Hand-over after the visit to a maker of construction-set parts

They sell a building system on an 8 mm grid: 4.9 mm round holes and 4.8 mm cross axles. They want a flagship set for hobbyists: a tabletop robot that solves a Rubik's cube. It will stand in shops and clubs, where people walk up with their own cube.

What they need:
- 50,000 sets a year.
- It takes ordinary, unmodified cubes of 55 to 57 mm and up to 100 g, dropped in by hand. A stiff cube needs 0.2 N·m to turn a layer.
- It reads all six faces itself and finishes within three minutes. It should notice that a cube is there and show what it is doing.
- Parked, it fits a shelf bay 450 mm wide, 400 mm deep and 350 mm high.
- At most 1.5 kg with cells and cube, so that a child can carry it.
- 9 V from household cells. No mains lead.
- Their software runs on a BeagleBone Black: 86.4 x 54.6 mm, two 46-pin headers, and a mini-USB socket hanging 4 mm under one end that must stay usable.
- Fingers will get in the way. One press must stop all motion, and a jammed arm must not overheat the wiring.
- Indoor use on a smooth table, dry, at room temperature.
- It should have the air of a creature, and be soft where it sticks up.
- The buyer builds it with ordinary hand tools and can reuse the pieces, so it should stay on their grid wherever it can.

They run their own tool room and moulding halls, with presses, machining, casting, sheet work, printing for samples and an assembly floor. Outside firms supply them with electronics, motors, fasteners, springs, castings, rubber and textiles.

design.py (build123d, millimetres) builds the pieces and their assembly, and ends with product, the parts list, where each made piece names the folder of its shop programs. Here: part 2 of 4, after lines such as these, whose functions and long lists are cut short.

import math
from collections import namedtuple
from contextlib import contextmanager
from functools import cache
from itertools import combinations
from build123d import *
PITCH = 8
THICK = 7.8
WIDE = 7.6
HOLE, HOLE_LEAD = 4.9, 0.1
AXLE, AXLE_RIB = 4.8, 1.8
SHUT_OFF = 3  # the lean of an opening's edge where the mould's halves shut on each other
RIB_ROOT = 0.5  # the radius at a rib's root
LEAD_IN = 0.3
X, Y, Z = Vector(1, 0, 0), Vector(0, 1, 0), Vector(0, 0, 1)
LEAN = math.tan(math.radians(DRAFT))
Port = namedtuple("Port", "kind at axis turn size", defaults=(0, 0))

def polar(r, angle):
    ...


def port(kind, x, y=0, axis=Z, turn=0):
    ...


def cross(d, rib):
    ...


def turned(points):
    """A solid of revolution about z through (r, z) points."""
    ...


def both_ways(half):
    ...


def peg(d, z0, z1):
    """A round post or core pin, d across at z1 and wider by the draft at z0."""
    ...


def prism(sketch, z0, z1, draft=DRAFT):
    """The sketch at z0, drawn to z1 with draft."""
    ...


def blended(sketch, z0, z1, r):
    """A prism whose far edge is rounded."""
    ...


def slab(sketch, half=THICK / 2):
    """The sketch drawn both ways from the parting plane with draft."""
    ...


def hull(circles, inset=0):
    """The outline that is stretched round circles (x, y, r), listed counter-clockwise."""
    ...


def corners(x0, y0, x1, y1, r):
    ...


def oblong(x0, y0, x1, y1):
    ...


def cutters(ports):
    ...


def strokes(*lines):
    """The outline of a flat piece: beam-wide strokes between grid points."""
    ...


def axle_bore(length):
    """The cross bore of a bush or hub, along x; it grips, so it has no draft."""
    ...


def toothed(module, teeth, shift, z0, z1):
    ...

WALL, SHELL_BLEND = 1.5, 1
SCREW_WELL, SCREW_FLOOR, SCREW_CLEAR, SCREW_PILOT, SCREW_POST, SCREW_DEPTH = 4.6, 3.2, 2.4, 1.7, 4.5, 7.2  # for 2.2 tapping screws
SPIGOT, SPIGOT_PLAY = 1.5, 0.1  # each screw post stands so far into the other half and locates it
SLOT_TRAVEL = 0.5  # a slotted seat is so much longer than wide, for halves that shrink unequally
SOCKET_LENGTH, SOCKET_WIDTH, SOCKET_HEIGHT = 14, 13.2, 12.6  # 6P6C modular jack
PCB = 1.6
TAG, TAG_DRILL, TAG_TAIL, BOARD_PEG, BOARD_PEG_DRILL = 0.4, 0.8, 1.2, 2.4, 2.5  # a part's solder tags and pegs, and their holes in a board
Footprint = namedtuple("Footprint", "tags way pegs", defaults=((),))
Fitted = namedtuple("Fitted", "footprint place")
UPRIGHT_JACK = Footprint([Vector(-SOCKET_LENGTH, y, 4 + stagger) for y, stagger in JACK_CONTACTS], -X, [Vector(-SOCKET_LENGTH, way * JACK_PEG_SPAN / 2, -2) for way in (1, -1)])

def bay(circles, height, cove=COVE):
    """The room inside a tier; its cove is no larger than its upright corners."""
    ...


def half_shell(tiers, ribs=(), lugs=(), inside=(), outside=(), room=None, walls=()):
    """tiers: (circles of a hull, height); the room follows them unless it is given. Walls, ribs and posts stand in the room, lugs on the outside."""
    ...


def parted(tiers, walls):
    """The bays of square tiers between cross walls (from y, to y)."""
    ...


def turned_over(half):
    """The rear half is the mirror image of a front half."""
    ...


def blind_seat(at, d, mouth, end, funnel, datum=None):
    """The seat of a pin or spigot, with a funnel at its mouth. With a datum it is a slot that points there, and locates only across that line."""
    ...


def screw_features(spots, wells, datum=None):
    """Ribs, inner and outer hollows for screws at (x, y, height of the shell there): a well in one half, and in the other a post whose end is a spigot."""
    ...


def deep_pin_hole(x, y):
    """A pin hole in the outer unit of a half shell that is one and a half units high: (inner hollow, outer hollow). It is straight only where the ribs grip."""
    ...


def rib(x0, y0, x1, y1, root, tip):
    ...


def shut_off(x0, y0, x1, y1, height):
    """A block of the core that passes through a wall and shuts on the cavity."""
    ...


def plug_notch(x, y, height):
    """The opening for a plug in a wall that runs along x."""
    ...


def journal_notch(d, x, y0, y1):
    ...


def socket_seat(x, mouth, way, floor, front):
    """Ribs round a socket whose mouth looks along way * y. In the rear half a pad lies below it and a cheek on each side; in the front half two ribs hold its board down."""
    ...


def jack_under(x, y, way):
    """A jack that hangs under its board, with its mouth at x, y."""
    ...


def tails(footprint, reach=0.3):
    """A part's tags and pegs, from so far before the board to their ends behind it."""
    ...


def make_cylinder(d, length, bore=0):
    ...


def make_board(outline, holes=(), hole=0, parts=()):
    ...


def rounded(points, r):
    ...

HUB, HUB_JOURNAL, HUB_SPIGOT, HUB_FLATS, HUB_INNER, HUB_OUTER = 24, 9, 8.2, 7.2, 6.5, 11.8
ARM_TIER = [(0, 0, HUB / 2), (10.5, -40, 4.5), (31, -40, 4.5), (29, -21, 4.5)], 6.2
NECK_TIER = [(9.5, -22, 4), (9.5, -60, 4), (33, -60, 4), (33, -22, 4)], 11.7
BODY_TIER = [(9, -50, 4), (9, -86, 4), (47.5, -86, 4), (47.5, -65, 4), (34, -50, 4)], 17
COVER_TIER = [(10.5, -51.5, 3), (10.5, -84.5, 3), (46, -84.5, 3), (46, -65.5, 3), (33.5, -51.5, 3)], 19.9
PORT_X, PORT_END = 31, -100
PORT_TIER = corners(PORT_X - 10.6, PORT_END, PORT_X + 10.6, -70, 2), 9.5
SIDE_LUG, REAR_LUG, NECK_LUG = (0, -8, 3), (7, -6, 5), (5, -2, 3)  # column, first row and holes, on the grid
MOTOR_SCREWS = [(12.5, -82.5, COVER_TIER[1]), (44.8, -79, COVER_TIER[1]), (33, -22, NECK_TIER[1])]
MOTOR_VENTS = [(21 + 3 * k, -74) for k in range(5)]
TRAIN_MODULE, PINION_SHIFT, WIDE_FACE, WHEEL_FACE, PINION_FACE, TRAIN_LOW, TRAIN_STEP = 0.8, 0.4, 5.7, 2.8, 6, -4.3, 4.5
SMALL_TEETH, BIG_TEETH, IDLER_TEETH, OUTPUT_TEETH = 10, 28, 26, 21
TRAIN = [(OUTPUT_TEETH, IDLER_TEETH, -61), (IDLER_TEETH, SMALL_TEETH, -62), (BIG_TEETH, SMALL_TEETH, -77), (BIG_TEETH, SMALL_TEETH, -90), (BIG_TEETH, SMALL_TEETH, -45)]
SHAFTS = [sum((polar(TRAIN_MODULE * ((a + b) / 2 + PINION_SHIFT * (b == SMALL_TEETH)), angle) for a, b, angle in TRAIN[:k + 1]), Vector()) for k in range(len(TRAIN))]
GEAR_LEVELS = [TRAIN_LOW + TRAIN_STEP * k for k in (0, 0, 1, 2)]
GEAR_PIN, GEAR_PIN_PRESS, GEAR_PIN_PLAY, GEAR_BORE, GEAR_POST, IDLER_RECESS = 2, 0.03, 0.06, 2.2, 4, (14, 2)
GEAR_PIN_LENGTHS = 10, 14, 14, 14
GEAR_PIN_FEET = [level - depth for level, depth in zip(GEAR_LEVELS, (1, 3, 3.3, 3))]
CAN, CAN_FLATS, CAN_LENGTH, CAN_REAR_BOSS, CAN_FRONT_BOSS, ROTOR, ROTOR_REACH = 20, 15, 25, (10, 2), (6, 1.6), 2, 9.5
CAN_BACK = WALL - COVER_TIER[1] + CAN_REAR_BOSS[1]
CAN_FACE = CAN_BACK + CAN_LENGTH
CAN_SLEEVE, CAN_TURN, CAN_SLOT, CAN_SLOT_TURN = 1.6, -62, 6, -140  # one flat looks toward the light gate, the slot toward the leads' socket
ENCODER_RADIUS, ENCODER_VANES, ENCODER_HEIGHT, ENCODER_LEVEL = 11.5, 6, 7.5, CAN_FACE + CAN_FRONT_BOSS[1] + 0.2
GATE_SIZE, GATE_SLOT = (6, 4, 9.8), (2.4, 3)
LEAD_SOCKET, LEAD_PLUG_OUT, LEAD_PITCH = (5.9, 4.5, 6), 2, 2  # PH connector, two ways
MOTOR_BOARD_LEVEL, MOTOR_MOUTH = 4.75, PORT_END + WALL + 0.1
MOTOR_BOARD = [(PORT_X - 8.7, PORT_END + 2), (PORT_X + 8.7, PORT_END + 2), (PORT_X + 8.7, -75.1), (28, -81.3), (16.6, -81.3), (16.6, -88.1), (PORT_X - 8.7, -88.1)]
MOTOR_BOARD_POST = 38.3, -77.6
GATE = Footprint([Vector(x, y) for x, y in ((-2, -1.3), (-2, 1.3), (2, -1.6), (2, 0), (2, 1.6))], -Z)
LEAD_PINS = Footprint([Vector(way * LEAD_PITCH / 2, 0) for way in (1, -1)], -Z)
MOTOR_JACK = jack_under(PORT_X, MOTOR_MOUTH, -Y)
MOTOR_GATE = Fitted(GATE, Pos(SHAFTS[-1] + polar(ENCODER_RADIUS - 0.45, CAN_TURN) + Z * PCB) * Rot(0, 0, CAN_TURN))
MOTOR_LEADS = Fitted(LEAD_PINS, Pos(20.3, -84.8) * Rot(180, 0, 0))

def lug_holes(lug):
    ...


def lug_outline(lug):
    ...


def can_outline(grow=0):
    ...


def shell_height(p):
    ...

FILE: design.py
@cache
def large_motor_half(front):
    # The idler's pin, which bears the most, is the datum of the front half: its seat alone is round. The other pins and the spigots
    # stand in slots that point to it, along the train, so that their flanks take the push of the teeth.
    datum = SHAFTS[0]
    ribs, inside, outside = screw_features(MOTOR_SCREWS, front, datum)
    for k, (shaft, level, foot, length) in enumerate(zip(SHAFTS, GEAR_LEVELS, GEAR_PIN_FEET, GEAR_PIN_LENGTHS)):
        # each gear's pin is pressed into a post of the rear half, and finds its post in the front half by a funnel
        if front:
            face, post = level + (PINION_FACE + WHEEL_FACE if k else WIDE_FACE) + 0.2, GEAR_POST + SLOT_TRAVEL
            inside.append(blind_seat(shaft, GEAR_PIN + GEAR_PIN_PLAY, face, foot + length + 0.2, 0.5, datum if k else None))
        else:
            face, post = 0.1 - level - (0 if k else IDLER_RECESS[1]), GEAR_POST
            inside.append(blind_seat(shaft, GEAR_PIN - GEAR_PIN_PRESS, face, -foot, LEAD_IN))
        ribs.append(Pos(shaft) * peg(post, shell_height(shaft) - 0.5, face))
    lugs, walls = [prism(lug_outline(NECK_LUG), 0, 1.5 * PITCH - 0.1)], []
    for column, row in lug_holes(NECK_LUG):
        inner, outer = deep_pin_hole(column * PITCH, row * PITCH)
        inside.append(inner)
        outside.append(outer)
    outside.append(turned([(0, ARM_TIER[1] - WALL), *(((HUB_JOURNAL + 0.25) / 2, z) for z in (ARM_TIER[1] - WALL, ARM_TIER[1] + 1)), (0, ARM_TIER[1] + 1)]))
    outside += [rib(x - 0.6, y - 7, x + 0.6, y + 7, COVER_TIER[1] + 0.2, COVER_TIER[1] - 0.4) for x, y in MOTOR_VENTS]
    inside.append(plug_notch(PORT_X, PORT_END + WALL / 2, 2.2 if front else 7.5))
    floor, port_floor, back = COVER_TIER[1] - 0.5, PORT_TIER[1] - 0.5, MOTOR_MOUTH + SOCKET_LENGTH + 0.15
    if front:
        # a rib between the jack's pegs holds the board down
        ribs.append(rib(PORT_X - 0.6, PORT_END + 1, PORT_X + 0.6, MOTOR_MOUTH + 5, port_floor, MOTOR_BOARD_LEVEL + PCB + 0.1))
    else:
        # the can stands in a sleeve that grips its foot, guides it up to the seam and is slit for the leads; a web braces the nearest post
        slit = Rot(0, 0, CAN_SLOT_TURN) * prism(oblong(CAN_FLATS / 2 - 1, -CAN_SLOT / 2, CAN / 2 + 2, CAN_SLOT / 2), -0.5, floor + 0.2)
        sleeve = prism(can_outline(CAN_SLEEVE), floor, 0) - prism(can_outline(0.14), -0.5, floor + 0.2) - slit
        web = Rot(0, 0, TRAIN[-1][2] + 180) * rib(CAN_FLATS / 2 + 1.2, -0.65, (SHAFTS[-1] - SHAFTS[-2]).length - 1.4, 0.65, floor, 0)
        walls.append(Pos(SHAFTS[-1]) * sleeve)
        ribs.append(Pos(SHAFTS[-1]) * web)
        # two ribs take the plug's push, two cheeks centre the jack, and a post bears the board beside the light gate
        ribs += [rib(x - 0.7, back, x + 0.7, y, floor, 2) for x, y in ((PORT_X - 2.5, -81.6), (PORT_X + 2.5, -79.2))]
        ribs += [rib(PORT_X + x, MOTOR_MOUTH + 4, PORT_X + x + 3, MOTOR_MOUTH + 5.2, port_floor, 1) for x in (SOCKET_WIDTH / 2 + 0.1, -SOCKET_WIDTH / 2 - 3.1)]
        ribs.append(Pos(*MOTOR_BOARD_POST) * peg(2.4, floor, -MOTOR_BOARD_LEVEL))
        # webs tie two screw posts to the walls beside them
        ribs += [rib(x, y - 1.7, x + 3.3, y + 1.7, top - 0.5, foot) for (x, y, top), foot in zip(MOTOR_SCREWS[1:], (BODY_TIER[1] - WALL, 0))]
        lugs += [slab(lug_outline(lug)) for lug in (SIDE_LUG, REAR_LUG)]
        lugs += [rib(2, -82, 5.8, -62, 0, 2.4), prism(Face(Wire.make_polygon([(50.7, -81), (54, -81), (54, -48), (38, -48), (50.7, -63)])), 0, 2.4)]
    tiers = [ARM_TIER, NECK_TIER, BODY_TIER, COVER_TIER, PORT_TIER]
    # the arm's cove is smaller, and clears the first stepped gear
    half = half_shell(tiers, ribs, lugs, inside, outside, [bay(*ARM_TIER, RIB_ROOT), *(bay(*tier) for tier in tiers[1:])], walls)
    if front:
        return half
    with BuildPart() as part:
        add(half.part)
        add(cutters(port("round", *p) for lug in (SIDE_LUG, REAR_LUG) for p in lug_holes(lug)), mode=Mode.SUBTRACT)
    return turned_over(half._replace(part=part.part))


def shell_ports(front, deep=(), level=()):
    way = 1 if front else -1
    return [*(Port("round", Vector(way * x, y, 1) * PITCH, Z) for x, y in deep), *(() if front else (port(kind, -x, y) for kind, x, y in level))]


def large_motor_ports(front):
    return shell_ports(front, lug_holes(NECK_LUG), [("round", *p) for lug in (SIDE_LUG, REAR_LUG) for p in lug_holes(lug)])


def make_large_motor_shell(front):
    return large_motor_half(front).part


def spigot_outline(grow=0):
    with BuildSketch() as sketch:
        Circle(HUB_SPIGOT / 2 + grow)
        Rectangle(HUB_FLATS + 2 * grow, HUB, rotation=45, mode=Mode.INTERSECT)
    return sketch.sketch


OUTPUT_PARTING = TRAIN_LOW + WIDE_FACE
OUTPUT_GRIP, OUTPUT_RIM, OUTPUT_WEB = 10, (6.2, 7.2), 2
OUTPUT_GATE_END = HUB_OUTER - 0.4  # the end with the gate's scar lies below the hub's face


def make_output_gear():
    shoulder, r, web = ARM_TIER[1] - WALL - 0.1, HUB_JOURNAL / 2, OUTPUT_PARTING - OUTPUT_WEB
    with BuildPart() as part:
        add(toothed(TRAIN_MODULE, OUTPUT_TEETH, 0, TRAIN_LOW, OUTPUT_PARTING))
        add(turned([(0, -HUB_INNER), (r, -HUB_INNER), (r, -shoulder), (OUTPUT_RIM[1] - 0.1, -shoulder), (OUTPUT_RIM[1], TRAIN_LOW), (r + 0.75, OUTPUT_PARTING), (r + 0.7, shoulder),
                    (r, shoulder), (r, HUB_INNER), (0, HUB_INNER)]))
        # a groove cores out the wheel between journal and rim
        add(turned([(r, -shoulder), (OUTPUT_RIM[0], -shoulder), (OUTPUT_RIM[0] - 0.06, web), (r + 0.06, web)]), mode=Mode.SUBTRACT)
        add([prism(spigot_outline(), HUB_INNER, OUTPUT_GATE_END), prism(spigot_outline(), -HUB_INNER, -HUB_OUTER)])
        # the axle is gripped by a straight land in the middle; the mouths have draft and clear it
        add(Rot(0, 90, 0) * axle_bore(2 * HUB_OUTER), mode=Mode.SUBTRACT)
        add([prism(cross(AXLE + 0.3, AXLE_RIB + 0.4), way * HUB_OUTER, way * OUTPUT_GRIP / 2) for way in (1, -1)], mode=Mode.SUBTRACT)
    return part.part


def hub_hollows():
    height = HUB_OUTER - HUB_INNER
    return [prism(spigot_outline(-0.02), 0, height), *(Pos(polar(PITCH + 0.2, a)) * peg(4.4, 0, height - 1.6) for a in (45, 135, 225, 315)),
            *(Pos(polar(PITCH, a)) * peg(HOLE, 0, height) for a in (0, 90, 180, 270))]


def make_hub():
    with BuildPart() as part:
        add(peg(HUB - 0.2, 0, HUB_OUTER - HUB_INNER))
        chamfer(part.edges().sort_by(Axis.Z)[-1], 0.4)
        add(hub_hollows(), mode=Mode.SUBTRACT)
    return part.part


def gear_bore(z0, z1):
    r = GEAR_BORE / 2
    return turned([(0, z0), (r + LEAD_IN, z0), (r, z0 + LEAD_IN), (r, z1), (0, z1)])


def make_idler():
    recess, depth = IDLER_RECESS
    with BuildPart() as part:
        add(toothed(TRAIN_MODULE, IDLER_TEETH, 0, 0, WIDE_FACE))
        add([peg(recess, 0, depth), gear_bore(depth, WIDE_FACE)], mode=Mode.SUBTRACT)
    return part.part


def make_stepped_gear():
    with BuildPart() as part:
        add(toothed(TRAIN_MODULE, SMALL_TEETH, PINION_SHIFT, 0, PINION_FACE))
        add(toothed(TRAIN_MODULE, BIG_TEETH, 0, PINION_FACE, PINION_FACE + WHEEL_FACE))
        add(gear_bore(0, PINION_FACE + WHEEL_FACE), mode=Mode.SUBTRACT)
    return part.part


ENCODER_DISC = ENCODER_HEIGHT - 1.2


def make_encoder_wheel():
    """The motor's pinion and a drum of vanes that pass through the light gate."""
    with BuildPart() as vanes:
        add(turned([(ENCODER_RADIUS - 0.9, ENCODER_DISC - 2.8), (ENCODER_RADIUS, ENCODER_DISC - 2.8), (ENCODER_RADIUS, ENCODER_DISC), (ENCODER_RADIUS - 1, ENCODER_DISC)]))
        with PolarLocations(ENCODER_RADIUS, ENCODER_VANES):
            Box(4, math.pi * ENCODER_RADIUS / ENCODER_VANES, 40, mode=Mode.SUBTRACT)
    with BuildPart() as part:
        add(toothed(TRAIN_MODULE, SMALL_TEETH, PINION_SHIFT, 0, ENCODER_DISC))
        add(turned([(0, ENCODER_DISC), (ENCODER_RADIUS, ENCODER_DISC), (ENCODER_RADIUS, ENCODER_HEIGHT), (0, ENCODER_HEIGHT)]))
        add(vanes.part)
        Cylinder(ROTOR / 2 - 0.03, 40, mode=Mode.SUBTRACT)
    return part.part


def make_can():
    with BuildPart() as part:
        extrude(Pos(0, 0, CAN_BACK) * can_outline(), amount=CAN_LENGTH)
        add([Pos(0, 0, CAN_BACK - CAN_REAR_BOSS[1]) * make_cylinder(*CAN_REAR_BOSS), Pos(0, 0, CAN_FACE) * make_cylinder(*CAN_FRONT_BOSS)])
        add(Pos(0, 0, CAN_BACK + 2) * make_cylinder(ROTOR + 0.06, 30), mode=Mode.SUBTRACT)
        add(Pos(0, 0, CAN_BACK + 4) * make_cylinder(12.6, CAN_LENGTH - 6), mode=Mode.SUBTRACT)
    return part.part


def make_rotor():
    low, high, end, r = CAN_BACK + 4.1, CAN_FACE - 2.1, CAN_FACE + ROTOR_REACH, ROTOR / 2
    with BuildPart() as part:
        add(turned([(0, low - 1.8), (r, low - 1.8), (r, low), (6, low), (6, high), (r, high), (r, end), (0, end)]))
    return part.part


def make_light_gate():
    """The beam runs along x, from the lamp at pins 1 and 2 to the two receivers."""
    with BuildPart() as part:
        add([block_on(Vector(), GATE_SIZE), *tails(GATE)])
        with Locations((0, 0, GATE_SIZE[2])):
            Box(GATE_SLOT[0], 5, 2 * GATE_SLOT[1], mode=Mode.SUBTRACT)
    return part.part


def lead_plug_body(grow=0):
    """A rib on one side keys it."""
    length, width, height = LEAD_SOCKET
    return [block_on(Vector(0, y, 1.2), (w + grow, d + grow, height)) for y, w, d in ((0, length - 1.2, width - 1.4), (width / 2 - 0.5, 1.4, 1))]


def make_lead_socket():
    with BuildPart() as part:
        add([block_on(Vector(), LEAD_SOCKET), *tails(LEAD_PINS)])
        add(lead_plug_body(-0.04), mode=Mode.SUBTRACT)
    return part.part


def make_lead_plug():
    length, width, height = LEAD_SOCKET
    with BuildPart() as part:
        add([*lead_plug_body(), block_on(Z * (height + 0.2), (length, width, LEAD_PLUG_OUT - 0.2))])
    return part.part


def make_motor_board():
    return make_board(rounded(MOTOR_BOARD, 1), parts=[MOTOR_JACK, MOTOR_GATE, MOTOR_LEADS])


# ---------------------------------------------------------------- medium motor: the output is at the origin and looks along y
MEDIUM_END, MEDIUM_NOSE = -66, 3.9
MEDIUM_TIERS = [(corners(-11.9, MEDIUM_END, 11.9, MEDIUM_NOSE, 2.5), 11.3), (corners(-8, -50, 8, -9, 2.5), 11.9)]
MEDIUM_PIN, MEDIUM_LUG = (-1, 0), (-2, -2)  # on the grid
MEDIUM_SCREWS = [(7.9, -1, 11.3), (0, -46.8, 11.9)]
GEARMOTOR, GEARMOTOR_FLATS, GEARMOTOR_FACE, GEARMOTOR_LENGTH, GEARBOX_LENGTH = 16, 12, -10, 33, 15
# a size 030 motor drives three planetary stages of 4 : 1; z runs from the gearbox's face
GEARBOX_RATIO, CARRIERS, CARRIER_SPAN = 64, 10, (-13, -3)
ARMATURE, ARMATURE_SPAN, ARMATURE_SHAFT, AIR_GAP = 8.5, (-26, -18), 1.5, 0.25
MEDIUM_WALLS = [(GEARMOTOR_FACE + y, GEARMOTOR_FACE + y + 1.2) for y in (-7.9, 0.2)]  # the gearbox's saddle, and the wall that it bears on
SHAFT, SHAFT_FLATS, SHAFT_LENGTH, OUTPUT_SOCKET = 4, 3, 5, 7.6  # two flats carry the torque
MEDIUM_MOUTH = MEDIUM_END + WALL + 0.1
# a board lies on the jack and on the motor's six pins, and the screw's boss passes through it
SCAN_BOARD, SCAN_BOARD_HOLE = corners(-9.6, MEDIUM_END + 2, 9.6, -38.6, 1), 7.8
GEARMOTOR_PLACE = Plane((0, GEARMOTOR_FACE, 0), x_dir=X, z_dir=Y).location
GEARMOTOR_PINS = Footprint([Vector((k - 2.5) * 1.6, -SOCKET_HEIGHT / 2, 2 - GEARMOTOR_LENGTH) for k in range(6)], -Y)
SCAN_JACK, SCAN_MOTOR = jack_under(0, MEDIUM_MOUTH, -Y), Fitted(GEARMOTOR_PINS, Pos(0, 0, -SOCKET_HEIGHT / 2) * GEARMOTOR_PLACE)


@cache
def medium_motor_half(front):
    ribs, inside, outside = screw_features(MEDIUM_SCREWS, front)
    floor = MEDIUM_TIERS[0][1] - 0.5
    x, y = (v * PITCH for v in MEDIUM_PIN)
    ribs += [Pos(x + 0.15, y) * peg(WIDE - 0.1, floor, 0), *([] if front else [rib(8.9, -2.7, 11, 0.7, floor, 0)])]
    inner, outer = deep_pin_hole(x, y)
    # a pad meets each flat of the motor
    ribs += [rib(-4, GEARMOTOR_FACE - 27, 4, GEARMOTOR_FACE - 25.6, floor, GEARMOTOR_FLATS / 2 + 0.05), *socket_seat(0, MEDIUM_MOUTH, -1, floor, front)]
    if not front:
        # a web on the screw's post takes the plug's push
        ribs.append(rib(-0.6, MEDIUM_MOUTH + SOCKET_LENGTH + 0.1, 0.6, MEDIUM_SCREWS[1][1] - 1.5, MEDIUM_TIERS[1][1] - 0.5, 0.2))
    nose = journal_notch(OUTPUT_SOCKET + 0.3, 0, GEARMOTOR_FACE - 1, MEDIUM_NOSE + 1) & shut_off(-PITCH, GEARMOTOR_FACE - 0.5, PITCH, MEDIUM_NOSE + 0.5, PITCH)
    inside += [inner, journal_notch(GEARMOTOR + 0.1, 0, GEARMOTOR_FACE - 9, GEARMOTOR_FACE - 5), nose, plug_notch(0, MEDIUM_END + WALL / 2, 3.7 if front else 6)]
    x, y = (v * PITCH for v in MEDIUM_LUG)
    lugs = [] if front else [Pos(x, y) * slab(Face(Wire.make_circle(WIDE / 2))), rib(x + 2, y - 6, -11, y + 6, 0, 2.4)]
    half = half_shell(MEDIUM_TIERS, ribs, lugs, inside, [*outside, outer], parted(MEDIUM_TIERS, MEDIUM_WALLS))
    if front:
        return half
    with BuildPart() as part:
        add(half.part)
        add(cutters([port("cross", *MEDIUM_LUG)]), mode=Mode.SUBTRACT)
    return turned_over(half._replace(part=part.part))


def medium_motor_ports(front):
    return shell_ports(front, [MEDIUM_PIN], [("cross", *MEDIUM_LUG)])


def make_medium_motor_shell(front):
    return medium_motor_half(front).part


def armature_shaft_span():
    """From the rear bearing to the first sun wheel."""
    return 3 - GEARMOTOR_LENGTH, CARRIER_SPAN[0] - 0.2


def make_gearmotor_rotor():
    with BuildPart() as part:
        add([Pos(0, 0, low) * make_cylinder(d, high - low) for d, (low, high) in ((ARMATURE, ARMATURE_SPAN), (ARMATURE_SHAFT, armature_shaft_span()))])
    return part.part


def make_gearmotor():
    """Along z, the gearbox's face at the origin."""
    with BuildPart() as part:
        add(Pos(0, 0, -GEARMOTOR_LENGTH) * make_cylinder(GEARMOTOR, GEARMOTOR_LENGTH))
        with Locations(*((0, way * (GEARMOTOR_FLATS / 2 + 2), -GEARBOX_LENGTH - 15) for way in (1, -1))):
            Box(20, 4, 30, mode=Mode.SUBTRACT)
        Cylinder(SHAFT / 2 + 0.03, 12, mode=Mode.SUBTRACT)
        for d, (low, high) in ((CARRIERS + 0.4, CARRIER_SPAN), (ARMATURE + 2 * AIR_GAP, ARMATURE_SPAN), (ARMATURE_SHAFT + 0.06, armature_shaft_span())):
            add(Pos(0, 0, low - 0.1) * make_cylinder(d, high - low + 0.2), mode=Mode.SUBTRACT)
        with Locations((0, 1 - SOCKET_HEIGHT / 2, GEARMOTOR_PINS.tags[0].Z)):
            Box(10, 2, 2.4)
        add(tails(GEARMOTOR_PINS))
    return part.part


def shaft_outline(grow=0):
    with BuildSketch() as sketch:
        Circle(SHAFT / 2 + grow)
        Rectangle(SHAFT_FLATS + 2 * grow, 2 * SHAFT, mode=Mode.INTERSECT)
    return sketch.sketch


def make_gearmotor_shaft():
    low, high = CARRIER_SPAN
    with BuildPart() as part:
        add(turned([(0, low), (CARRIERS / 2, low), (CARRIERS / 2, high), (SHAFT / 2, high), (SHAFT / 2, 0.3), (0, 0.3)]))
        extrude(shaft_outline(), amount=SHAFT_LENGTH)
    return part.part


def make_scan_board():
    return make_board(hull(SCAN_BOARD), [MEDIUM_SCREWS[1][:2]], SCAN_BOARD_HOLE, [SCAN_JACK, SCAN_MOTOR])


SOCKET_FOOT, SOCKET_TOP = 0.4, MEDIUM_NOSE - GEARMOTOR_FACE
SOCKET_PARTING = SHAFT_LENGTH + 0.5


def make_output_socket():
    """Along z, from the gearbox's face."""
    r = OUTPUT_SOCKET / 2
    with BuildPart() as part:
        add(turned([(0, SOCKET_FOOT), (r - 0.06, SOCKET_FOOT), (r, SOCKET_PARTING), (r - 0.1, SOCKET_TOP), (0, SOCKET_TOP)]))
        add(prism(shaft_outline(0.03), SOCKET_FOOT, SHAFT_LENGTH), mode=Mode.SUBTRACT)
        add(prism(cross(AXLE + 0.12, AXLE_RIB + 0.2), SOCKET_TOP, SOCKET_TOP - PITCH + 0.1), mode=Mode.SUBTRACT)
    return part.part


# ---------------------------------------------------------------- colour sensor: the middle hole of its lug is at the origin
EYE_X, EYE_TOP, EYE_BOTTOM, EYE_HALF = -18, 12, -28, 11
EYE_TIERS = [(corners(EYE_X - EYE_HALF, EYE_BOTTOM, EYE_X + EYE_HALF, EYE_TOP, 3), 10.8), (corners(EYE_X - 7.5, EYE_BOTTOM + 3, EYE_X + 7.5, EYE_TOP - 7, 2), 11.8)]
EYE_SCREWS = [(EYE_X, -7.4, 11.8)]
EYE_MOUTH = EYE_TOP - WALL - 0.1
# A black hood keeps lamp and receiver in two tubes; z runs out from its flange. The lens, of 5.8 focal length, shows the receiver a spot of 3 mm on the tile
HOOD_PLACE = Plane((EYE_X, EYE_BOTTOM + WALL + 0.1, 0), x_dir=X, z_dir=-Y).location
HOOD_NOSE, HOOD_FLANGE, HOOD_FLANGE_THICK, HOOD_WALL = 2, corners(-7.2, -5.4, 8.2, 5.4, 2), 1.2, 1.2
LENS, LENS_PLAY, LENS_CLEAR, LENS_CURVE, LENS_RIM, LENS_SEAT = 6.4, 0.06, 5.2, 6.3, 1.2, -1.4
LENS_FLAT = 2.65  # from the axis to the flat that takes the gate's scar
RECEIVER_X, RECEIVER_BACK, RECEIVER, RECEIVER_LENGTH = -2.5, -11.6, 4.7, 5  # TO-18 can
LAMP_X, LAMP_BACK, LAMP, LAMP_LENGTH = 4.2, -6.5, 5, 7.6  # 5 mm lamp
HOOD_OUTLINE = [(RECEIVER_X, 0, LENS / 2 + HOOD_WALL), (LAMP_X, 0, LAMP / 2 + HOOD_WALL + 0.2)]
# one board carries jack, lamp and receiver, whose leads are bent up to it
COLOUR_BOARD, COLOUR_BOARD_HOLE, LEAD_BEND = corners(EYE_X - 9.2, -23, EYE_X + 9.2, EYE_TOP - 2, 1), 5.2, 2.4
RECEIVER_PINS, LAMP_PINS = (Footprint([Vector((k - (n - 1) / 2) * pitch, SOCKET_HEIGHT / 2, -LEAD_BEND) for k in range(n)], Y) for n, pitch in ((2, 2.54), (4, 1.5)))
COLOUR_JACK = jack_under(EYE_X, EYE_MOUTH, Y)
COLOUR_RECEIVER, COLOUR_LAMP = (Fitted(pins, Pos(0, 0, -SOCKET_HEIGHT / 2) * HOOD_PLACE * Pos(x, 0, z)) for pins, x, z in ((RECEIVER_PINS, RECEIVER_X, RECEIVER_BACK), (LAMP_PINS, LAMP_X, LAMP_BACK)))
EYE_LUG = [("round", 0, 1), ("cross", 0, 0), ("round", 0, -1)]


@cache
def colour_sensor_half(front):
    ribs, inside, outside = screw_features(EYE_SCREWS, not front)
    floor = EYE_TIERS[0][1] - 0.5
    ribs += socket_seat(EYE_X, EYE_MOUTH, 1, floor, front)
    # a ledge behind the hood's flange holds it in its window
    ledge = HOOD_PLACE.position.Y + HOOD_FLANGE_THICK + 0.1
    ribs.append(rib(EYE_X - 5, ledge, EYE_X + 5, ledge + 1.2, floor, 4.5))
    if not front:
        # a lip on each side wall enters the other half, so that the halves cannot turn about their one screw
        for way in (1, -1):
            x = EYE_X + way * (EYE_HALF - WALL - 0.65)
            ribs += [rib(x - 0.55, -14, x + 0.55, -5, 0.3, -SPIGOT), rib(x + way * 0.3 - 1, -14.2, x + way * 0.3 + 1, -4.8, floor, 0)]
    window = HOOD_PLACE * Pos(0, 0, -0.4) * extrude(hull(HOOD_OUTLINE, -0.08), amount=WALL + 1, dir=(0, 0, 1))
    inside += [plug_notch(EYE_X, EYE_TOP - WALL / 2, 3.7 if front else 6), window & shut_off(EYE_X - EYE_HALF, EYE_BOTTOM - 0.4, EYE_X + EYE_HALF, 0, EYE_HALF)]
    lugs = [] if front else [slab(strokes(((0, -1), (0, 1)))), rib(EYE_X + EYE_HALF - 0.8, -9, -2, 9, 0, 2.4)]
    half = half_shell(EYE_TIERS, ribs, lugs, inside, outside)
    if front:
        return half
    with BuildPart() as part:
        add(half.part)
        add(cutters(port(*hole) for hole in EYE_LUG), mode=Mode.SUBTRACT)
    return turned_over(half._replace(part=part.part))


def make_colour_sensor_shell(front):
    return colour_sensor_half(front).part


def hood_bores():
    """Both are formed from the front. The lens is bonded into a short straight seat."""
    r, stop = LENS / 2, LENS_CLEAR / 2
    return [Pos(RECEIVER_X, 0) * turned([(0, RECEIVER_BACK), (RECEIVER / 2 + 0.05, RECEIVER_BACK), (stop, LENS_SEAT), (r, LENS_SEAT), (r, LENS_SEAT + LENS_RIM),
                                         (r + 0.1, LENS_SEAT + LENS_RIM + LEAD_IN), (r + 0.15, HOOD_NOSE), (0, HOOD_NOSE)]),
            Pos(LAMP_X, 0) * peg(LAMP + 0.1, HOOD_NOSE, LAMP_BACK)]


def make_light_hood():
    with BuildPart() as part:
        add(Pos(0, 0, -HOOD_FLANGE_THICK / 2) * slab(hull(HOOD_FLANGE), HOOD_FLANGE_THICK / 2))
        add(prism(hull(HOOD_OUTLINE), 0, HOOD_NOSE))
        add(prism(hull(HOOD_OUTLINE, 0.15), -HOOD_FLANGE_THICK, LAMP_BACK))
        add(Pos(RECEIVER_X, 0) * peg(RECEIVER + 2 * HOOD_WALL, LAMP_BACK, RECEIVER_BACK))
        add(hood_bores(), mode=Mode.SUBTRACT)
    return part.part


def make_lens():
    """Biconvex, with a plain rim that is flattened on one side."""
    r, clear, half = (LENS - LENS_PLAY) / 2, LENS_CLEAR / 2 - 0.05, LENS_RIM / 2
    crown = half + LENS_CURVE - math.sqrt(LENS_CURVE**2 - clear**2)
    with BuildPart() as part:
        with BuildSketch(Plane.XZ):
            with BuildLine():
                RadiusArc((0, crown), (clear, half), LENS_CURVE)
                Polyline((clear, half), (r, half), (r, -half), (clear, -half))
                RadiusArc((clear, -half), (0, -crown), LENS_CURVE)
                Line((0, -crown), (0, crown))
            make_face()
        revolve(axis=Axis.Z)
        add(slab(oblong(-LENS, LENS_FLAT, LENS, LENS)), mode=Mode.SUBTRACT)
    return part.part


def bent_leads(footprint):
    """They leave the part's back, and turn up into the board."""
    return [*(block_on(Vector(p.X, 0, p.Z), (TAG, TAG, LEAD_BEND - 0.3)) for p in footprint.tags), *tails(footprint, SOCKET_HEIGHT / 2 + TAG / 2)]


def make_receiver():
    """It looks along z; the face of its flange is at the origin."""
    r = RECEIVER / 2
    with BuildPart() as part:
        add([turned([(0, -0.5), (r + 0.4, -0.5), (r + 0.4, 0), (r, 0), (r, RECEIVER_LENGTH - 0.3), (r - 0.3, RECEIVER_LENGTH), (0, RECEIVER_LENGTH)]), *bent_leads(RECEIVER_PINS)])
    return part.part


def make_lamp():
    r = LAMP / 2
    with BuildPart() as part:
        add(turned([(0, -1), (r + 0.4, -1), (r + 0.4, 0), (r, 0), (r, LAMP_LENGTH), (0, LAMP_LENGTH)]))
        fillet(part.edges().sort_by(Axis.Z)[-1], r - 0.1)
        add(bent_leads(LAMP_PINS))
    return part.part


def make_colour_board():
    return make_board(hull(COLOUR_BOARD), [EYE_SCREWS[0][:2]], COLOUR_BOARD_HOLE, [COLOUR_JACK, COLOUR_RECEIVER, COLOUR_LAMP])


# ---------------------------------------------------------------- infrared sensor: the rim is at z = 0 and the socket looks along z
IR_WIDTH, IR_HEIGHT, IR_DEPTH, IR_BOX, IR_BOX_DEPTH = 55, 24, 14, 23, 23.2
IR_OUTLINE = [(way * (IR_WIDTH - IR_HEIGHT) / 2, 0, IR_HEIGHT / 2) for way in (1, -1)]
IR_PINS, IR_PIN_LEVEL = [(x * PITCH, -2) for x in (-2, 2)], 14
IR_BOARD, IR_BOARD_LEVEL = corners(-19, -9, 19, 9, 1), 6
IR_JACK = Fitted(UPRIGHT_JACK, Plane((0, 0, -SOCKET_LENGTH), x_dir=-Z, z_dir=Y).location)
IR_POSTS = [(x, 5.5) for x in (-13, 13)]
IR_WINDOW, IR_WINDOW_LIP = 3, 1.5
IR_EYE, IR_EYE_RISE = 17, 0.6


@cache
def infrared_half():
    top = IR_BOARD_LEVEL + PCB
    ribs = [Pos(*p) * peg(SCREW_POST, IR_DEPTH - 0.5, top) for p in IR_POSTS]
    ribs += [Pos(*p, IR_PIN_LEVEL) * slab(Face(Wire.make_circle(WIDE / 2 + 0.2))) for p in IR_PINS]
    inside = [Pos(*p) * peg(SCREW_PILOT - 0.06, top - 0.5, IR_DEPTH - 1) for p in IR_POSTS]
    holes = [deep_pin_hole(*p) for p in IR_PINS]
    shift = Pos(0, 0, IR_PIN_LEVEL - PITCH)
    inside += [shift * inner for inner, outer in holes]
    outside = [*(shift * outer for inner, outer in holes), rib(-5.3, -5.9, 5.3, 3.7, IR_BOX_DEPTH + 0.5, IR_BOX_DEPTH - WALL)]
    return half_shell([(IR_OUTLINE, IR_DEPTH), (corners(-IR_BOX / 2, -IR_BOX / 2, IR_BOX / 2, IR_BOX / 2, 2.5), IR_BOX_DEPTH)], ribs, (), inside, outside)


def infrared_ports():
    return [Port("round", Vector(*p, IR_PIN_LEVEL), Z) for p in IR_PINS]


def make_infrared_housing():
    return infrared_half().part


def window_room():
    return prism(hull(IR_OUTLINE, WALL + 1.3), -IR_WINDOW_LIP - 0.5, IR_WINDOW - WALL)


def make_infrared_window():
    """The face that meets the housing is at z = 0; a lip enters the housing, and two eyes stand out."""
    with BuildPart() as part:
        add(prism(hull(IR_OUTLINE), 0, IR_WINDOW))
        fillet(part.edges().group_by(Axis.Z)[-1], 1.8)
        add([Pos(x, y, IR_WINDOW) * turned([(0, 0), (IR_EYE / 2, 0), (IR_EYE / 2 - 2 * IR_EYE_RISE, IR_EYE_RISE), (0, IR_EYE_RISE)]) for x, y, r in IR_OUTLINE])
        add(prism(hull(IR_OUTLINE, WALL + 0.05), 0, -IR_WINDOW_LIP))
        add(window_room(), mode=Mode.SUBTRACT)
    return part.part


def make_infrared_board():
    return make_board(hull(IR_BOARD), IR_POSTS, SCREW_CLEAR, [IR_JACK])


# ---------------------------------------------------------------- board stack; x and y are the robot's
SHELF = 6 * PITCH  # the two beams under the battery box
WASHER = 0.5
STANDOFF, CLINCH_HOLE = 12, 4.2
LONG_STANDOFF = 20  # it holds the computer's mini-USB socket and its plug clear of the leg
CARRIER_THICK, CARRIER_BEND = 1.5, 1.5
CARRIER_LEVEL = SHELF - THICK / 2 - WASHER - STANDOFF  # the standoffs' heads lie flush in the carrier's underside
CARRIER_LEFT, CARRIER_FRONT, CARRIER_REAR = -12 * PITCH + THICK / 2, -140, -51
CARRIER_STEP, CARRIER_RIGHT, WING_FRONT, WING_RIGHT = -96, 8.5, -104, 48
UPPER_TABS, UPPER_TAB_HOLES = [(-101, -76), (-16.5, 8.5)], 42.5
LOWER_TAB, LOWER_TAB_HOLES, LOWER_BEAM_X = (-69, -19.5), 25, -72
LEG_SCREWS, LEG_SCREW_LEVEL = (-56, -88), 40
WING_STUDS, WING_HOLES = [(40, -64), (40, -96)], [(x, -90) for x in (16, 32)]
COMPUTER_CORNER, COMPUTER_SIZE = Vector(-96, -134), Vector(86.4, 54.6)  # BeagleBone Black
COMPUTER_HOLES = [COMPUTER_CORNER + Vector(p) for p in ((14.6, 3.2), (14.6, 51.4), (80.6, 6.35), (80.6, 48.25))]
COMPUTER_LEVEL = CARRIER_LEVEL + LONG_STANDOFF
HEADER_PITCH, HEADER_SOCKET, HEADER_BASE, HEADER_PINS = 2.54, 8.5, 2.5, 23  # 2 x 23 headers at 0.1 inch
HEADERS = [COMPUTER_CORNER + Vector(47.6, y) for y in (3.2, 51.4)]
NETWORK = COMPUTER_CORNER + Vector(8.2, 29.7), (21.4, 16, 13.5)
MINI_USB = COMPUTER_CORNER + Vector(4, 43.9), (9.2, 7.7, 4)  # USB Mini-B socket under the board
CAPE_LEVEL = COMPUTER_LEVEL + PCB + HEADER_SOCKET + HEADER_BASE
CAPE_LEFT, CAPE_FRONT, CAPE_RIGHT, CAPE_REAR = -86, -152, 18, -60
CAPE_NOTCH = -75.5, -114, -94.5
CAPE_PORTS = [-69 + 15 * k for k in range(4)]
CAPE_JACKS = {row: [jack_under(x, y, way) for x in CAPE_PORTS] for row, y, way in (("inputs", CAPE_FRONT, -Y), ("outputs", CAPE_REAR, Y))}
DISPLAY_AT, DISPLAY_SIZE, DISPLAY_GLASS = Vector(-40.5, -104), (67.5, 44), (55.5, 43, 2.4)
DISPLAY_LEVEL = CAPE_LEVEL + PCB + HEADER_SOCKET + HEADER_BASE
DISPLAY_HEADER = DISPLAY_AT + Vector(31, 0)
DISPLAY_POSTS = [DISPLAY_AT + Vector(-30.5, way * 14) for way in (1, -1)]
BARREL_AT, BARREL_AXIS = Vector(-6, CAPE_REAR + 1), 6.5
STOP_AT, STOP_BODY, STOP_CAP = Vector(8, -90), (12, 12, 8), (24, 10.5, 13.5)  # the cap's diameter, underside and top; the supply plug passes over it


def make_carrier():
    """Bent aluminium sheet; the underside is at z = 0."""
    t, r = CARRIER_THICK, CARRIER_BEND
    outer = r + t
    front, left = CARRIER_FRONT + outer, CARRIER_LEFT + outer
    with BuildPart() as part:
        with BuildSketch() as floor:
            with BuildLine():
                Polyline(*carrier_floor(), close=True)
            make_face()
            fillet([v for v in floor.vertices() if v.Y > front + 1 and not (v.X < 0 and v.Y > CARRIER_REAR - 1)], CARRIER_CORNER)
        extrude(amount=t)
        for x0, x1, holes, way in carrier_tabs():
            add(Plane((x0, front, 0 if way > 0 else t), x_dir=-Y, z_dir=X).location * flange(x1 - x0, -way, holes[0][1], [h[0] - x0 for h in holes]))
        y0, y1 = carrier_side()
        add(Plane((left, y0, 0), x_dir=-X, z_dir=Y).location * flange(y1 - y0, 1, LEG_SCREW_LEVEL - CARRIER_LEVEL, [y - y0 for y in LEG_SCREWS]))
        with Locations(*COMPUTER_HOLES, *WING_STUDS):
            Cylinder(CLINCH_HOLE / 2, 2 * t, mode=Mode.SUBTRACT)
        with Locations(*WING_HOLES):
            Cylinder(HOLE / 2, 2 * t, mode=Mode.SUBTRACT)
    return part.part


def carrier_side():
    return LEG_SCREWS[1] - 5, LEG_SCREWS[0] + 5


def carrier_floor():
    front, left = CARRIER_FRONT + CARRIER_BEND + CARRIER_THICK, CARRIER_LEFT + CARRIER_BEND + CARRIER_THICK
    return [(UPPER_TABS[0][0], front), (CARRIER_RIGHT, front), (CARRIER_RIGHT, WING_FRONT), (WING_RIGHT, WING_FRONT), (WING_RIGHT, CARRIER_REAR), (left, CARRIER_REAR),
            (left, CARRIER_STEP), (UPPER_TABS[0][0], CARRIER_STEP)]


def carrier_tabs():
    """The front tabs: from, to, holes as (x, distance from the floor's outer face), and up or down."""
    up, down = UPPER_TAB_HOLES - CARRIER_LEVEL, CARRIER_LEVEL + CARRIER_THICK - LOWER_TAB_HOLES
    return [*((x0, x1, [((x0 + x1) / 2 + k * PITCH, up) for k in (-1, 1)], 1) for x0, x1 in UPPER_TABS),
            (*LOWER_TAB, [(LOWER_BEAM_X + k * PITCH, down) for k in (1, 4, 6)], -1)]


FLANGE_EDGE, CARRIER_CORNER = 4.5, 1.2


def flange(length, way, height, holes):
    """A bend and its flange, along z: the sheet runs out along x and turns toward way * y."""
    t, r = CARRIER_THICK, CARRIER_BEND
    with BuildPart() as part:
        with BuildSketch():
            with Locations((0, way * (r + t))):
                Circle(r + t)
                Circle(r, mode=Mode.SUBTRACT)
            with Locations(((r + t) / 2, way * (r + t) / 2)):
                Rectangle(r + t, r + t, mode=Mode.INTERSECT)
            with Locations((r + t / 2, way * (r + t + height + FLANGE_EDGE) / 2)):
                Rectangle(t, height + FLANGE_EDGE - r - t)
        extrude(amount=length)
        fillet([e for e in part.edges().filter_by(Axis.X) if abs(e.center().Y) > height], CARRIER_CORNER)
        with Locations(*((r + t / 2, way * height, z) for z in holes)):
            Cylinder(CLINCH_HOLE / 2, 2 * t, rotation=(0, 90, 0), mode=Mode.SUBTRACT)
    return part.part


def block_on(at, size):
    return Pos(at) * Solid.make_box(*size, Plane((-size[0] / 2, -size[1] / 2, 0)))

def header_pins(rows, columns, width, z0, z1):
    return [block_on(Vector((c - (columns - 1) / 2) * HEADER_PITCH, (r - (rows - 1) / 2) * HEADER_PITCH, z0), (width, width, z1 - z0)) for r in range(rows) for c in range(columns)]


def make_header(rows, columns):
    with BuildPart() as part:
        add(block_on(-Z * HEADER_BASE, (columns * HEADER_PITCH, rows * HEADER_PITCH, HEADER_BASE)))
        add(header_blades(rows, columns, 0.64, -HEADER_BASE - 6))
    return part.part


def header_blades(rows, columns, width, foot):
    return [block_on(Vector(0, (r - (rows - 1) / 2) * HEADER_PITCH, foot), ((columns - 1) * HEADER_PITCH + width, width, 6.2)) for r in range(rows)]


def make_header_socket(rows, columns):
    with BuildPart() as part:
        add(block_on(Vector(), (columns * HEADER_PITCH, rows * HEADER_PITCH, HEADER_SOCKET)))
        add(header_blades(rows, columns, 0.62, HEADER_SOCKET - 6.1), mode=Mode.SUBTRACT)
    return part.part


def make_computer():
    x, y = COMPUTER_CORNER.X, COMPUTER_CORNER.Y
    middle = COMPUTER_CORNER + COMPUTER_SIZE / 2
    with BuildPart() as part:
        add(make_board(hull(corners(x, y, x + COMPUTER_SIZE.X, y + COMPUTER_SIZE.Y, 6)), COMPUTER_HOLES, 3.2))
        add([Pos(p + Z * PCB) * make_header_socket(2, HEADER_PINS) for p in HEADERS])
        # processor, memory, flash, supply socket and USB socket
        add([block_on(middle + Vector(dx, dy, PCB), size) for dx, dy, size in ((2, 0, (15, 15, 1.4)), (18, 0, (9, 14, 1.2)), (16, 15, (12, 10, 1)), (-38.5, -17, (14, 9, 10.8)), (36.5, -10, (14, 14, 7)))])
        add(block_on(MINI_USB[0] - Z * MINI_USB[1][2], MINI_USB[1]))
    return part.part


def make_network_socket():
    length, width, height = NETWORK[1]
    with BuildPart() as part:
        add(block_on(Vector(), NETWORK[1]))
        add(block_on(Vector(-length / 2, 0, 2.5), (28, 11.8, 8.4)), mode=Mode.SUBTRACT)
    return part.part


def cape_outline():
    x, y0, y1 = CAPE_NOTCH
    return [(CAPE_LEFT, CAPE_FRONT), (CAPE_RIGHT, CAPE_FRONT), (CAPE_RIGHT, CAPE_REAR), (CAPE_LEFT, CAPE_REAR), (CAPE_LEFT, y1), (x, y1), (x, y0), (CAPE_LEFT, y0)]


CAPE_RADIUS, CAPE_HOLE, CAPE_HOLES = 3, 3.2, [*COMPUTER_HOLES, *DISPLAY_POSTS]


def make_cape():
    return make_board(rounded(cape_outline(), CAPE_RADIUS), CAPE_HOLES, CAPE_HOLE, [*CAPE_JACKS["inputs"], *CAPE_JACKS["outputs"]])


def make_spacer():
    """M3 x 11 hexagon spacer, male below and female above."""
    with BuildPart() as part:
        with BuildSketch():
            RegularPolygon(2.5, 6, major_radius=False)
        extrude(amount=HEADER_SOCKET + HEADER_BASE)
        add(Pos(0, 0, -6) * make_cylinder(3, 6))
        add(Pos(0, 0, 4) * make_cylinder(3, 8), mode=Mode.SUBTRACT)
    return part.part


def make_display_post():
    """A nylon board support whose split ends snap through both boards."""
    half = (HEADER_SOCKET + HEADER_BASE) / 2
    neck = half + PCB + 0.05
    with BuildPart() as part:
        add(Pos(0, 0, half) * turned(both_ways([(2.4, half), (1.55, half), (1.55, neck), (1.95, neck), (1.2, neck + 1.6), (0, neck + 1.6)])))
        with Locations((0, 0, half + neck), (0, 0, half - neck)):
            Box(1.2, 6, 8, mode=Mode.SUBTRACT)
    return part.part


def make_display_board():
    w, d = DISPLAY_SIZE[0] / 2, DISPLAY_SIZE[1] / 2
    holes = [p - DISPLAY_AT for p in DISPLAY_POSTS] + [Vector(30.5, way * 19) for way in (1, -1)]
    with BuildPart() as part:
        add(make_board(hull(corners(-w, -d, w, d, 1)), holes, 3.2))
        add([Pos(DISPLAY_HEADER - DISPLAY_AT) * Rot(0, 0, 90) * solid for solid in (make_header(1, 11), *header_pins(1, 11, 0.64, PCB, PCB + TAG_TAIL))])
    return part.part


DISPLAY_SCREEN = Vector(-2.5, 0, 1.4), (46, 37, 1)
DISPLAY_RIBBON = Vector(23.5, 0, 1.8), (5, 24, 0.2)


def make_display_frame():
    with BuildPart() as part:
        add(block_on(Vector(), DISPLAY_GLASS))
        add([block_on(*DISPLAY_SCREEN), block_on(DISPLAY_RIBBON[0], (*DISPLAY_RIBBON[1][:2], 1))], mode=Mode.SUBTRACT)
    return part.part


def make_display_screen():
    with BuildPart() as part:
        add(block_on(*DISPLAY_SCREEN))
    return part.part


def make_display_ribbon():
    with BuildPart() as part:
        add(block_on(*DISPLAY_RIBBON))
    return part.part


def make_barrel_socket():
    """5.5 x 2.1 supply socket; the mouth looks along y."""
    with BuildPart() as part:
        add(block_on(-Y * 7, (9, 14, 10.8)))
        add(Pos(0, 0, BARREL_AXIS) * Rot(90, 0, 0) * make_cylinder(5.48, 10), mode=Mode.SUBTRACT)
    return part.part


def make_stop_button():
    """A latching push button that stands on its board."""
    d, low, top = STOP_CAP
    with BuildPart() as part:
        add(block_on(Vector(), STOP_BODY))
        add(turned([(0, STOP_BODY[2] - 1), (3, STOP_BODY[2] - 1), (3, low), (d / 2, low), (d / 2, top - 0.5), (d / 2 - 0.5, top), (0, top)]))
    return part.part


BARREL_GRIP = 30


def make_barrel_plug():
    with BuildPart() as part:
        add(turned([(1.05, -9.5), (2.75, -9.5), (2.75, 0), (4.8, 0), (4.8, 24), (3, 26), (2.4, BARREL_GRIP), (0, BARREL_GRIP), (0, -1), (1.05, -1)]))
    return part.part


# ---------------------------------------------------------------- battery box; the tray's underside is at z = 0
BOX_WIDTH, BOX_DEPTH, BOX_HEIGHT, BOX_RADIUS, BOX_WALL = 95, 80, 19, 4, 1.6
BOX_AT = Vector(81, -77, 56)
BOX_SEAM = 5
CELL, CELL_LENGTH, CELL_PITCH = 14.3, 50.3, 15  # AA cells
SPRING_OUTER, SPRING_WIRE, SPRING_FITTED, SPRING_FREE = 6.4, 0.6, 6, 9  # 0.05 ohm each
CONTACT_THICK, CONTACT_HEIGHT, CONTACT_SHORT, CONTACT_WALL = 0.8, 12, 11, 1.4
CONTACT_PRESS, CONTACT_PLAY = 0.05, 0.2  # a contact is tight behind its kerbs, and clear of a divider's end
KERB, KERB_THICK, KERB_LEAD = 8, 0.95, 0.2  # a kerb stands less proud of its contact than the 1 mm cap of an IEC R6 cell
DIVIDER, DIVIDER_HEIGHT = 1.1, 4.8
CONTACT_FOOT = BOX_WALL + RIB_ROOT  # the contacts stand on pads, above the rounded root of their wall
CELL_XS = [(k - 2.5) * CELL_PITCH for k in range(6)]
CELL_LEVEL = BOX_WALL + CELL / 2
BAY_FRONT = -BOX_DEPTH / 2 + 7
BAY_REAR = BAY_FRONT + 2 * CONTACT_THICK + CELL_LENGTH + SPRING_FITTED
BOX_PEGS, BOX_BOSSES = ([Vector(x - BOX_AT.X, y - BOX_AT.Y) for x in xs for _, y in WING_STUDS] for xs in ((56, 104), (96,)))
BOX_LIFT, BOX_FOOT, BOX_PEG, PEG_CORE, BOSS_CAP = 4.1, 7, 4.5, 2.2, 1
BOX_HOOKS, HOOK_WIDTH = [(x, way) for x in (-23, 23) for way in (-1, 1)], 6
SWITCH_X, SWITCH_SIZE = 35, (11.6, 5, 5.6)
SWITCH_Y = BOX_DEPTH / 2 - BOX_WALL - 0.2
FUSE_AT, FUSE, FUSE_THICK, FUSE_LEADS = Vector(CELL_XS[-1] - 2.5, BAY_REAR + 3.3, BOX_WALL), 9, 3, 5  # a disc with two leads, 5 apart
FUSE_TAG = CONTACT_FOOT + CONTACT_HEIGHT - 1.5
LEAD, LEAD_X, LEAD_LEVEL, LEAD_GRIP, GRIP_Y = 3, -38, 6.7, 2.6, 34.5


def box_outline(inset=0):
    return hull(corners(-BOX_WIDTH / 2, -BOX_DEPTH / 2, BOX_WIDTH / 2, BOX_DEPTH / 2, BOX_RADIUS), inset)


def tray_hollows():
    """The room above the floor, the pegs' cores and the bosses' screw holes."""
    room = blended(box_outline(BOX_WALL), BOX_SEAM + 0.5, BOX_WALL, BOX_WALL / 2)
    # the switch stands close to the wall, in a square seat
    switch = rib(SWITCH_X - SWITCH_SIZE[0] / 2 - 0.7, SWITCH_Y - 2, SWITCH_X + SWITCH_SIZE[0] / 2 + 0.7, SWITCH_Y + 0.1, BOX_SEAM, BOX_WALL)
    return [room + switch, *(Pos(p) * peg(PEG_CORE, -BOX_LIFT - BOX_PEG, 0) for p in BOX_PEGS),
            *(Pos(p) * peg(SCREW_PILOT - 0.06, -BOX_LIFT, BOX_WALL - 0.3) for p in BOX_BOSSES)]


def hook(x, way):
    """A snap arm on the tray's long wall; its barb has a ramp each way, so that the lid is pushed on and pulled off by hand."""
    face, top = BOX_DEPTH / 2 - BOX_WALL - 0.25, BOX_HEIGHT - BOX_WALL - 0.5
    line = [(face - 1.2, BOX_WALL - 0.2), (face + 0.6, BOX_WALL - 0.2), (face + 0.6, BOX_SEAM), (face, BOX_SEAM), (face - 0.1, top - 2.3), (face + 0.65, top - 1.55), (face + 0.65, top - 1.3), (face - 0.2, top), (face - 1.03, top)]
    with BuildPart() as part:
        with BuildSketch(Plane.YZ.offset(x)):
            with BuildLine():
                Polyline(*((way * y, z) for y, z in line), close=True)
            make_face()
        extrude(amount=HOOK_WIDTH / 2, both=True)
    return part.part


def kerb(x0, x1, y, way):
    """It presses the edges of the contacts against their wall; the face that grips has a lead-in and no draft."""
    face, floor = CONTACT_THICK - CONTACT_PRESS, BOX_WALL - 0.2
    back = face + KERB_THICK
    line = [(face, floor), (back + (BOX_SEAM - floor) * LEAN, floor), (back, BOX_SEAM), (face + KERB_LEAD, BOX_SEAM), (face, BOX_SEAM - 3 * KERB_LEAD)]
    with BuildPart() as part:
        with BuildSketch(Plane.YZ.offset(x0)):
            with BuildLine():
                Polyline(*((y + way * u, z) for u, z in line), close=True)
            make_face()
        extrude(amount=x1 - x0, dir=X)
        add(rib(x0, y - 2 * back, x1, y + 2 * back, floor, BOX_SEAM), mode=Mode.INTERSECT)
    return part.part


def make_battery_tray():
    room, *bores = tray_hollows()
    half, floor = BOX_WIDTH / 2 - BOX_WALL + 0.3, BOX_WALL - 0.2
    end, stop = half - 2.2, (CELL_PITCH - CONTACT_SHORT) / 2
    rows, walls, ribs = ((BAY_FRONT, 1), (BAY_REAR, -1)), [], []
    for x in (x + CELL_PITCH / 2 for x in CELL_XS[:-1]):
        # the dividers brace the walls against the springs: each runs into one wall, between two contacts, and up to a link at the other
        front, rear = (y + way * (-0.2 if x in contact_stops(way) else CONTACT_THICK + CONTACT_PLAY) for y, way in rows)
        ribs.append(rib(x - DIVIDER / 2, front, x + DIVIDER / 2, rear, floor, BOX_WALL + DIVIDER_HEIGHT))
    for y, way in rows:
        # each contact is pressed into a groove at both edges, made of the wall, a stop and a kerb; the grooves end at the seam and have no draft
        (a, b), (c, d) = sorted((y, y - way * CONTACT_WALL)), sorted((y - way * 0.2, y + way * (CONTACT_THICK + 0.2)))
        walls.append(prism(oblong(-end, a, end, b), floor, BOX_SEAM, 0) + rib(-end, a, end, b, BOX_SEAM, BOX_WALL + CONTACT_HEIGHT - 2))
        ribs += [rib(x - 1, c, x + 1, d, floor, CONTACT_FOOT) for x in CELL_XS]
        ribs += [prism(oblong(max(x - stop, -end), c, min(x + stop, end), d), floor, BOX_SEAM, 0) for x in contact_stops(way)]
        ribs += [kerb(max(x - KERB / 2, -half), min(x + KERB / 2, half), y, way) for x in contact_stops(way)]
    # ribs take the thumb's push on the switch, and two jaws pinch the lead's sheath, which a rib of the lid shuts in
    cheek, back = SWITCH_SIZE[0] / 2 + 0.1, SWITCH_Y - SWITCH_SIZE[1]
    ribs += [rib(SWITCH_X + x, back, SWITCH_X + x + 1.2, SWITCH_Y + 0.6, floor, BOX_SEAM) for x in (cheek, -cheek - 1.2)]
    ribs.append(rib(SWITCH_X - 0.6, back - 3, SWITCH_X + 0.6, back - 0.1, floor, BOX_SEAM))
    ribs += [rib(LEAD_X + x, GRIP_Y - 1, LEAD_X + x + 1.6, GRIP_Y + 2.5, floor, LEAD_LEVEL + LEAD_GRIP / 2 - 0.1) for x in (LEAD_GRIP / 2, -LEAD_GRIP / 2 - 1.6)]
    foot, shank = [(0, 0.2), (BOX_FOOT / 2 + 0.05, 0.2), (BOX_FOOT / 2, -BOX_LIFT)], HOLE / 2 - 0.1
    with BuildPart() as part:
        add(prism(box_outline(), BOX_SEAM, 0))
        fillet(part.edges().group_by(Axis.Z)[0], 1.5)
        add([Pos(p) * turned([*foot, (shank, -BOX_LIFT), (shank - 0.05, LEAD_IN - BOX_LIFT - BOX_PEG), (shank - LEAD_IN, -BOX_LIFT - BOX_PEG), (0, -BOX_LIFT - BOX_PEG)]) for p in BOX_PEGS])
        add([Pos(p) * turned([*foot, (0, -BOX_LIFT)]) for p in BOX_BOSSES])
        add(room, mode=Mode.SUBTRACT)
        add(walls)
        fillet(part.edges(Select.NEW), RIB_ROOT)
        add([*ribs, *(hook(*h) for h in BOX_HOOKS), *(Pos(p) * peg(3.8, floor, BOX_WALL + BOSS_CAP) for p in BOX_BOSSES)])
        add(bores, mode=Mode.SUBTRACT)
    return part.part


def contacts(way):
    """(x, cells) of the contact plates in the front row (way 1) and the rear row."""
    if way > 0:
        return [(x + CELL_PITCH / 2, 2) for x in CELL_XS[::2]]
    return [(CELL_XS[0], 1), *((x + CELL_PITCH / 2, 2) for x in CELL_XS[1:-1:2]), (CELL_XS[-1], 1)]


def contact_stops(way):
    return [x + side * cells * CELL_PITCH / 2 for (x, cells), side in [(contacts(way)[0], -1), *((c, 1) for c in contacts(way))]]


def lid_hollows():
    """The lid lies on its rim: (room, notches for the lead and the switch, windows for the snap arms)."""
    height, y = BOX_HEIGHT - BOX_SEAM, BOX_DEPTH / 2
    notches = [shut_off(x - half, y - 2.5, x + half, y + 0.5, top) for x, half, top in ((LEAD_X, 2.1, LEAD_LEVEL - BOX_SEAM + 2), (SWITCH_X, 3.6, 2))]
    windows = [prism(oblong(x - 3.6, min(a, b), x + 3.6, max(a, b)), height + 0.5, height - BOX_WALL - 2.6, SHUT_OFF) for x, way in BOX_HOOKS for a, b in [(way * (y - BOX_WALL - 0.42), way * (y + 0.5))]]
    return blended(box_outline(BOX_WALL), -0.5, height - BOX_WALL, BOX_WALL / 2), notches, windows


def make_battery_lid():
    room, notches, windows = lid_hollows()
    with BuildPart() as part:
        add(prism(box_outline(), 0, BOX_HEIGHT - BOX_SEAM))
        fillet(part.edges().group_by(Axis.Z)[-1], 2.2)
        add([room, *notches, *windows], mode=Mode.SUBTRACT)
        # ribs hold the contacts and the cells down
        roof, half = BOX_HEIGHT - BOX_SEAM - BOX_WALL + 0.2, BOX_WIDTH / 2 - BOX_WALL + 0.3
        rows = [(y, CONTACT_FOOT + CONTACT_HEIGHT + 0.1) for y in (BAY_FRONT + 0.3, BAY_REAR - 0.3)] + [(y, BOX_WALL + CELL + 0.25) for y in (BAY_FRONT + 15, BAY_REAR - 15)]
        add([rib(-half, y - 0.6, half, y + 0.6, roof, level - BOX_SEAM) for y, level in rows])
        add(rib(LEAD_X - 3, GRIP_Y, LEAD_X + 3, GRIP_Y + 1.3, roof, LEAD_LEVEL + LEAD_GRIP / 2 - BOX_SEAM))
    return part.part


def contact_size(cells):
    return CONTACT_SHORT + (cells - 1) * CELL_PITCH, CONTACT_HEIGHT


CONTACT_RADIUS = 1


def make_contact(cells):
    with BuildPart() as part:
        with BuildSketch():
            RectangleRounded(*contact_size(cells), CONTACT_RADIUS)
        extrude(amount=CONTACT_THICK)
    return part.part


def make_spring():
    return make_cylinder(SPRING_OUTER, SPRING_FITTED, SPRING_OUTER - 2 * SPRING_WIRE)


def make_cell():
    r = CELL / 2
    with BuildPart() as part:
        add(turned([(0, 0), (r - 0.4, 0), (r, 0.5), (r, CELL_LENGTH - 1.7), (r - 0.4, CELL_LENGTH - 1.2), (2.55, CELL_LENGTH - 1.2), (2.55, CELL_LENGTH), (0, CELL_LENGTH)]))
    return part.part


def make_fuse():
    """It stands on its edge; one lead is bent over the wall to the plus contact, the other takes the wire to the switch."""
    top, reach = FUSE_TAG - BOX_WALL, FUSE_AT.Y - BAY_REAR
    with BuildPart() as part:
        with Locations((0, 0, FUSE / 2)):
            Cylinder(FUSE / 2, FUSE_THICK, rotation=(90, 0, 0))
        add([block_on(Vector(way * FUSE_LEADS / 2, 0, FUSE / 2), (0.8, 0.8, top + 0.4 - FUSE / 2)) for way in (1, -1)])
        add(block_on(Vector(FUSE_LEADS / 2, -reach / 2, top - 0.4), (0.8, reach, 0.8)))
    return part.part


def make_switch():
    """The face with the slider is at y = 0."""
    with BuildPart() as part:
        add(block_on(-Y * SWITCH_SIZE[1] / 2, SWITCH_SIZE))
        add(block_on(Vector(-1.5, 1.5, BOX_SEAM - BOX_WALL + 0.1), (2.4, 4, 1.7)))
    return part.part


# ---------------------------------------------------------------- the cube
CUBE, CUBE_EDGE, TILE_THICK, TILE_GAP, TILE_CORNER = 56, 1, 0.8, 0.3, 3
LAYER = CUBE / 3
CUBE_CORE = 12.8
TILE_ROWS = {3: (0, 1), 6: (1, 3), 9: (0, 3)}  # by the number of tiles, the seams that they lie between
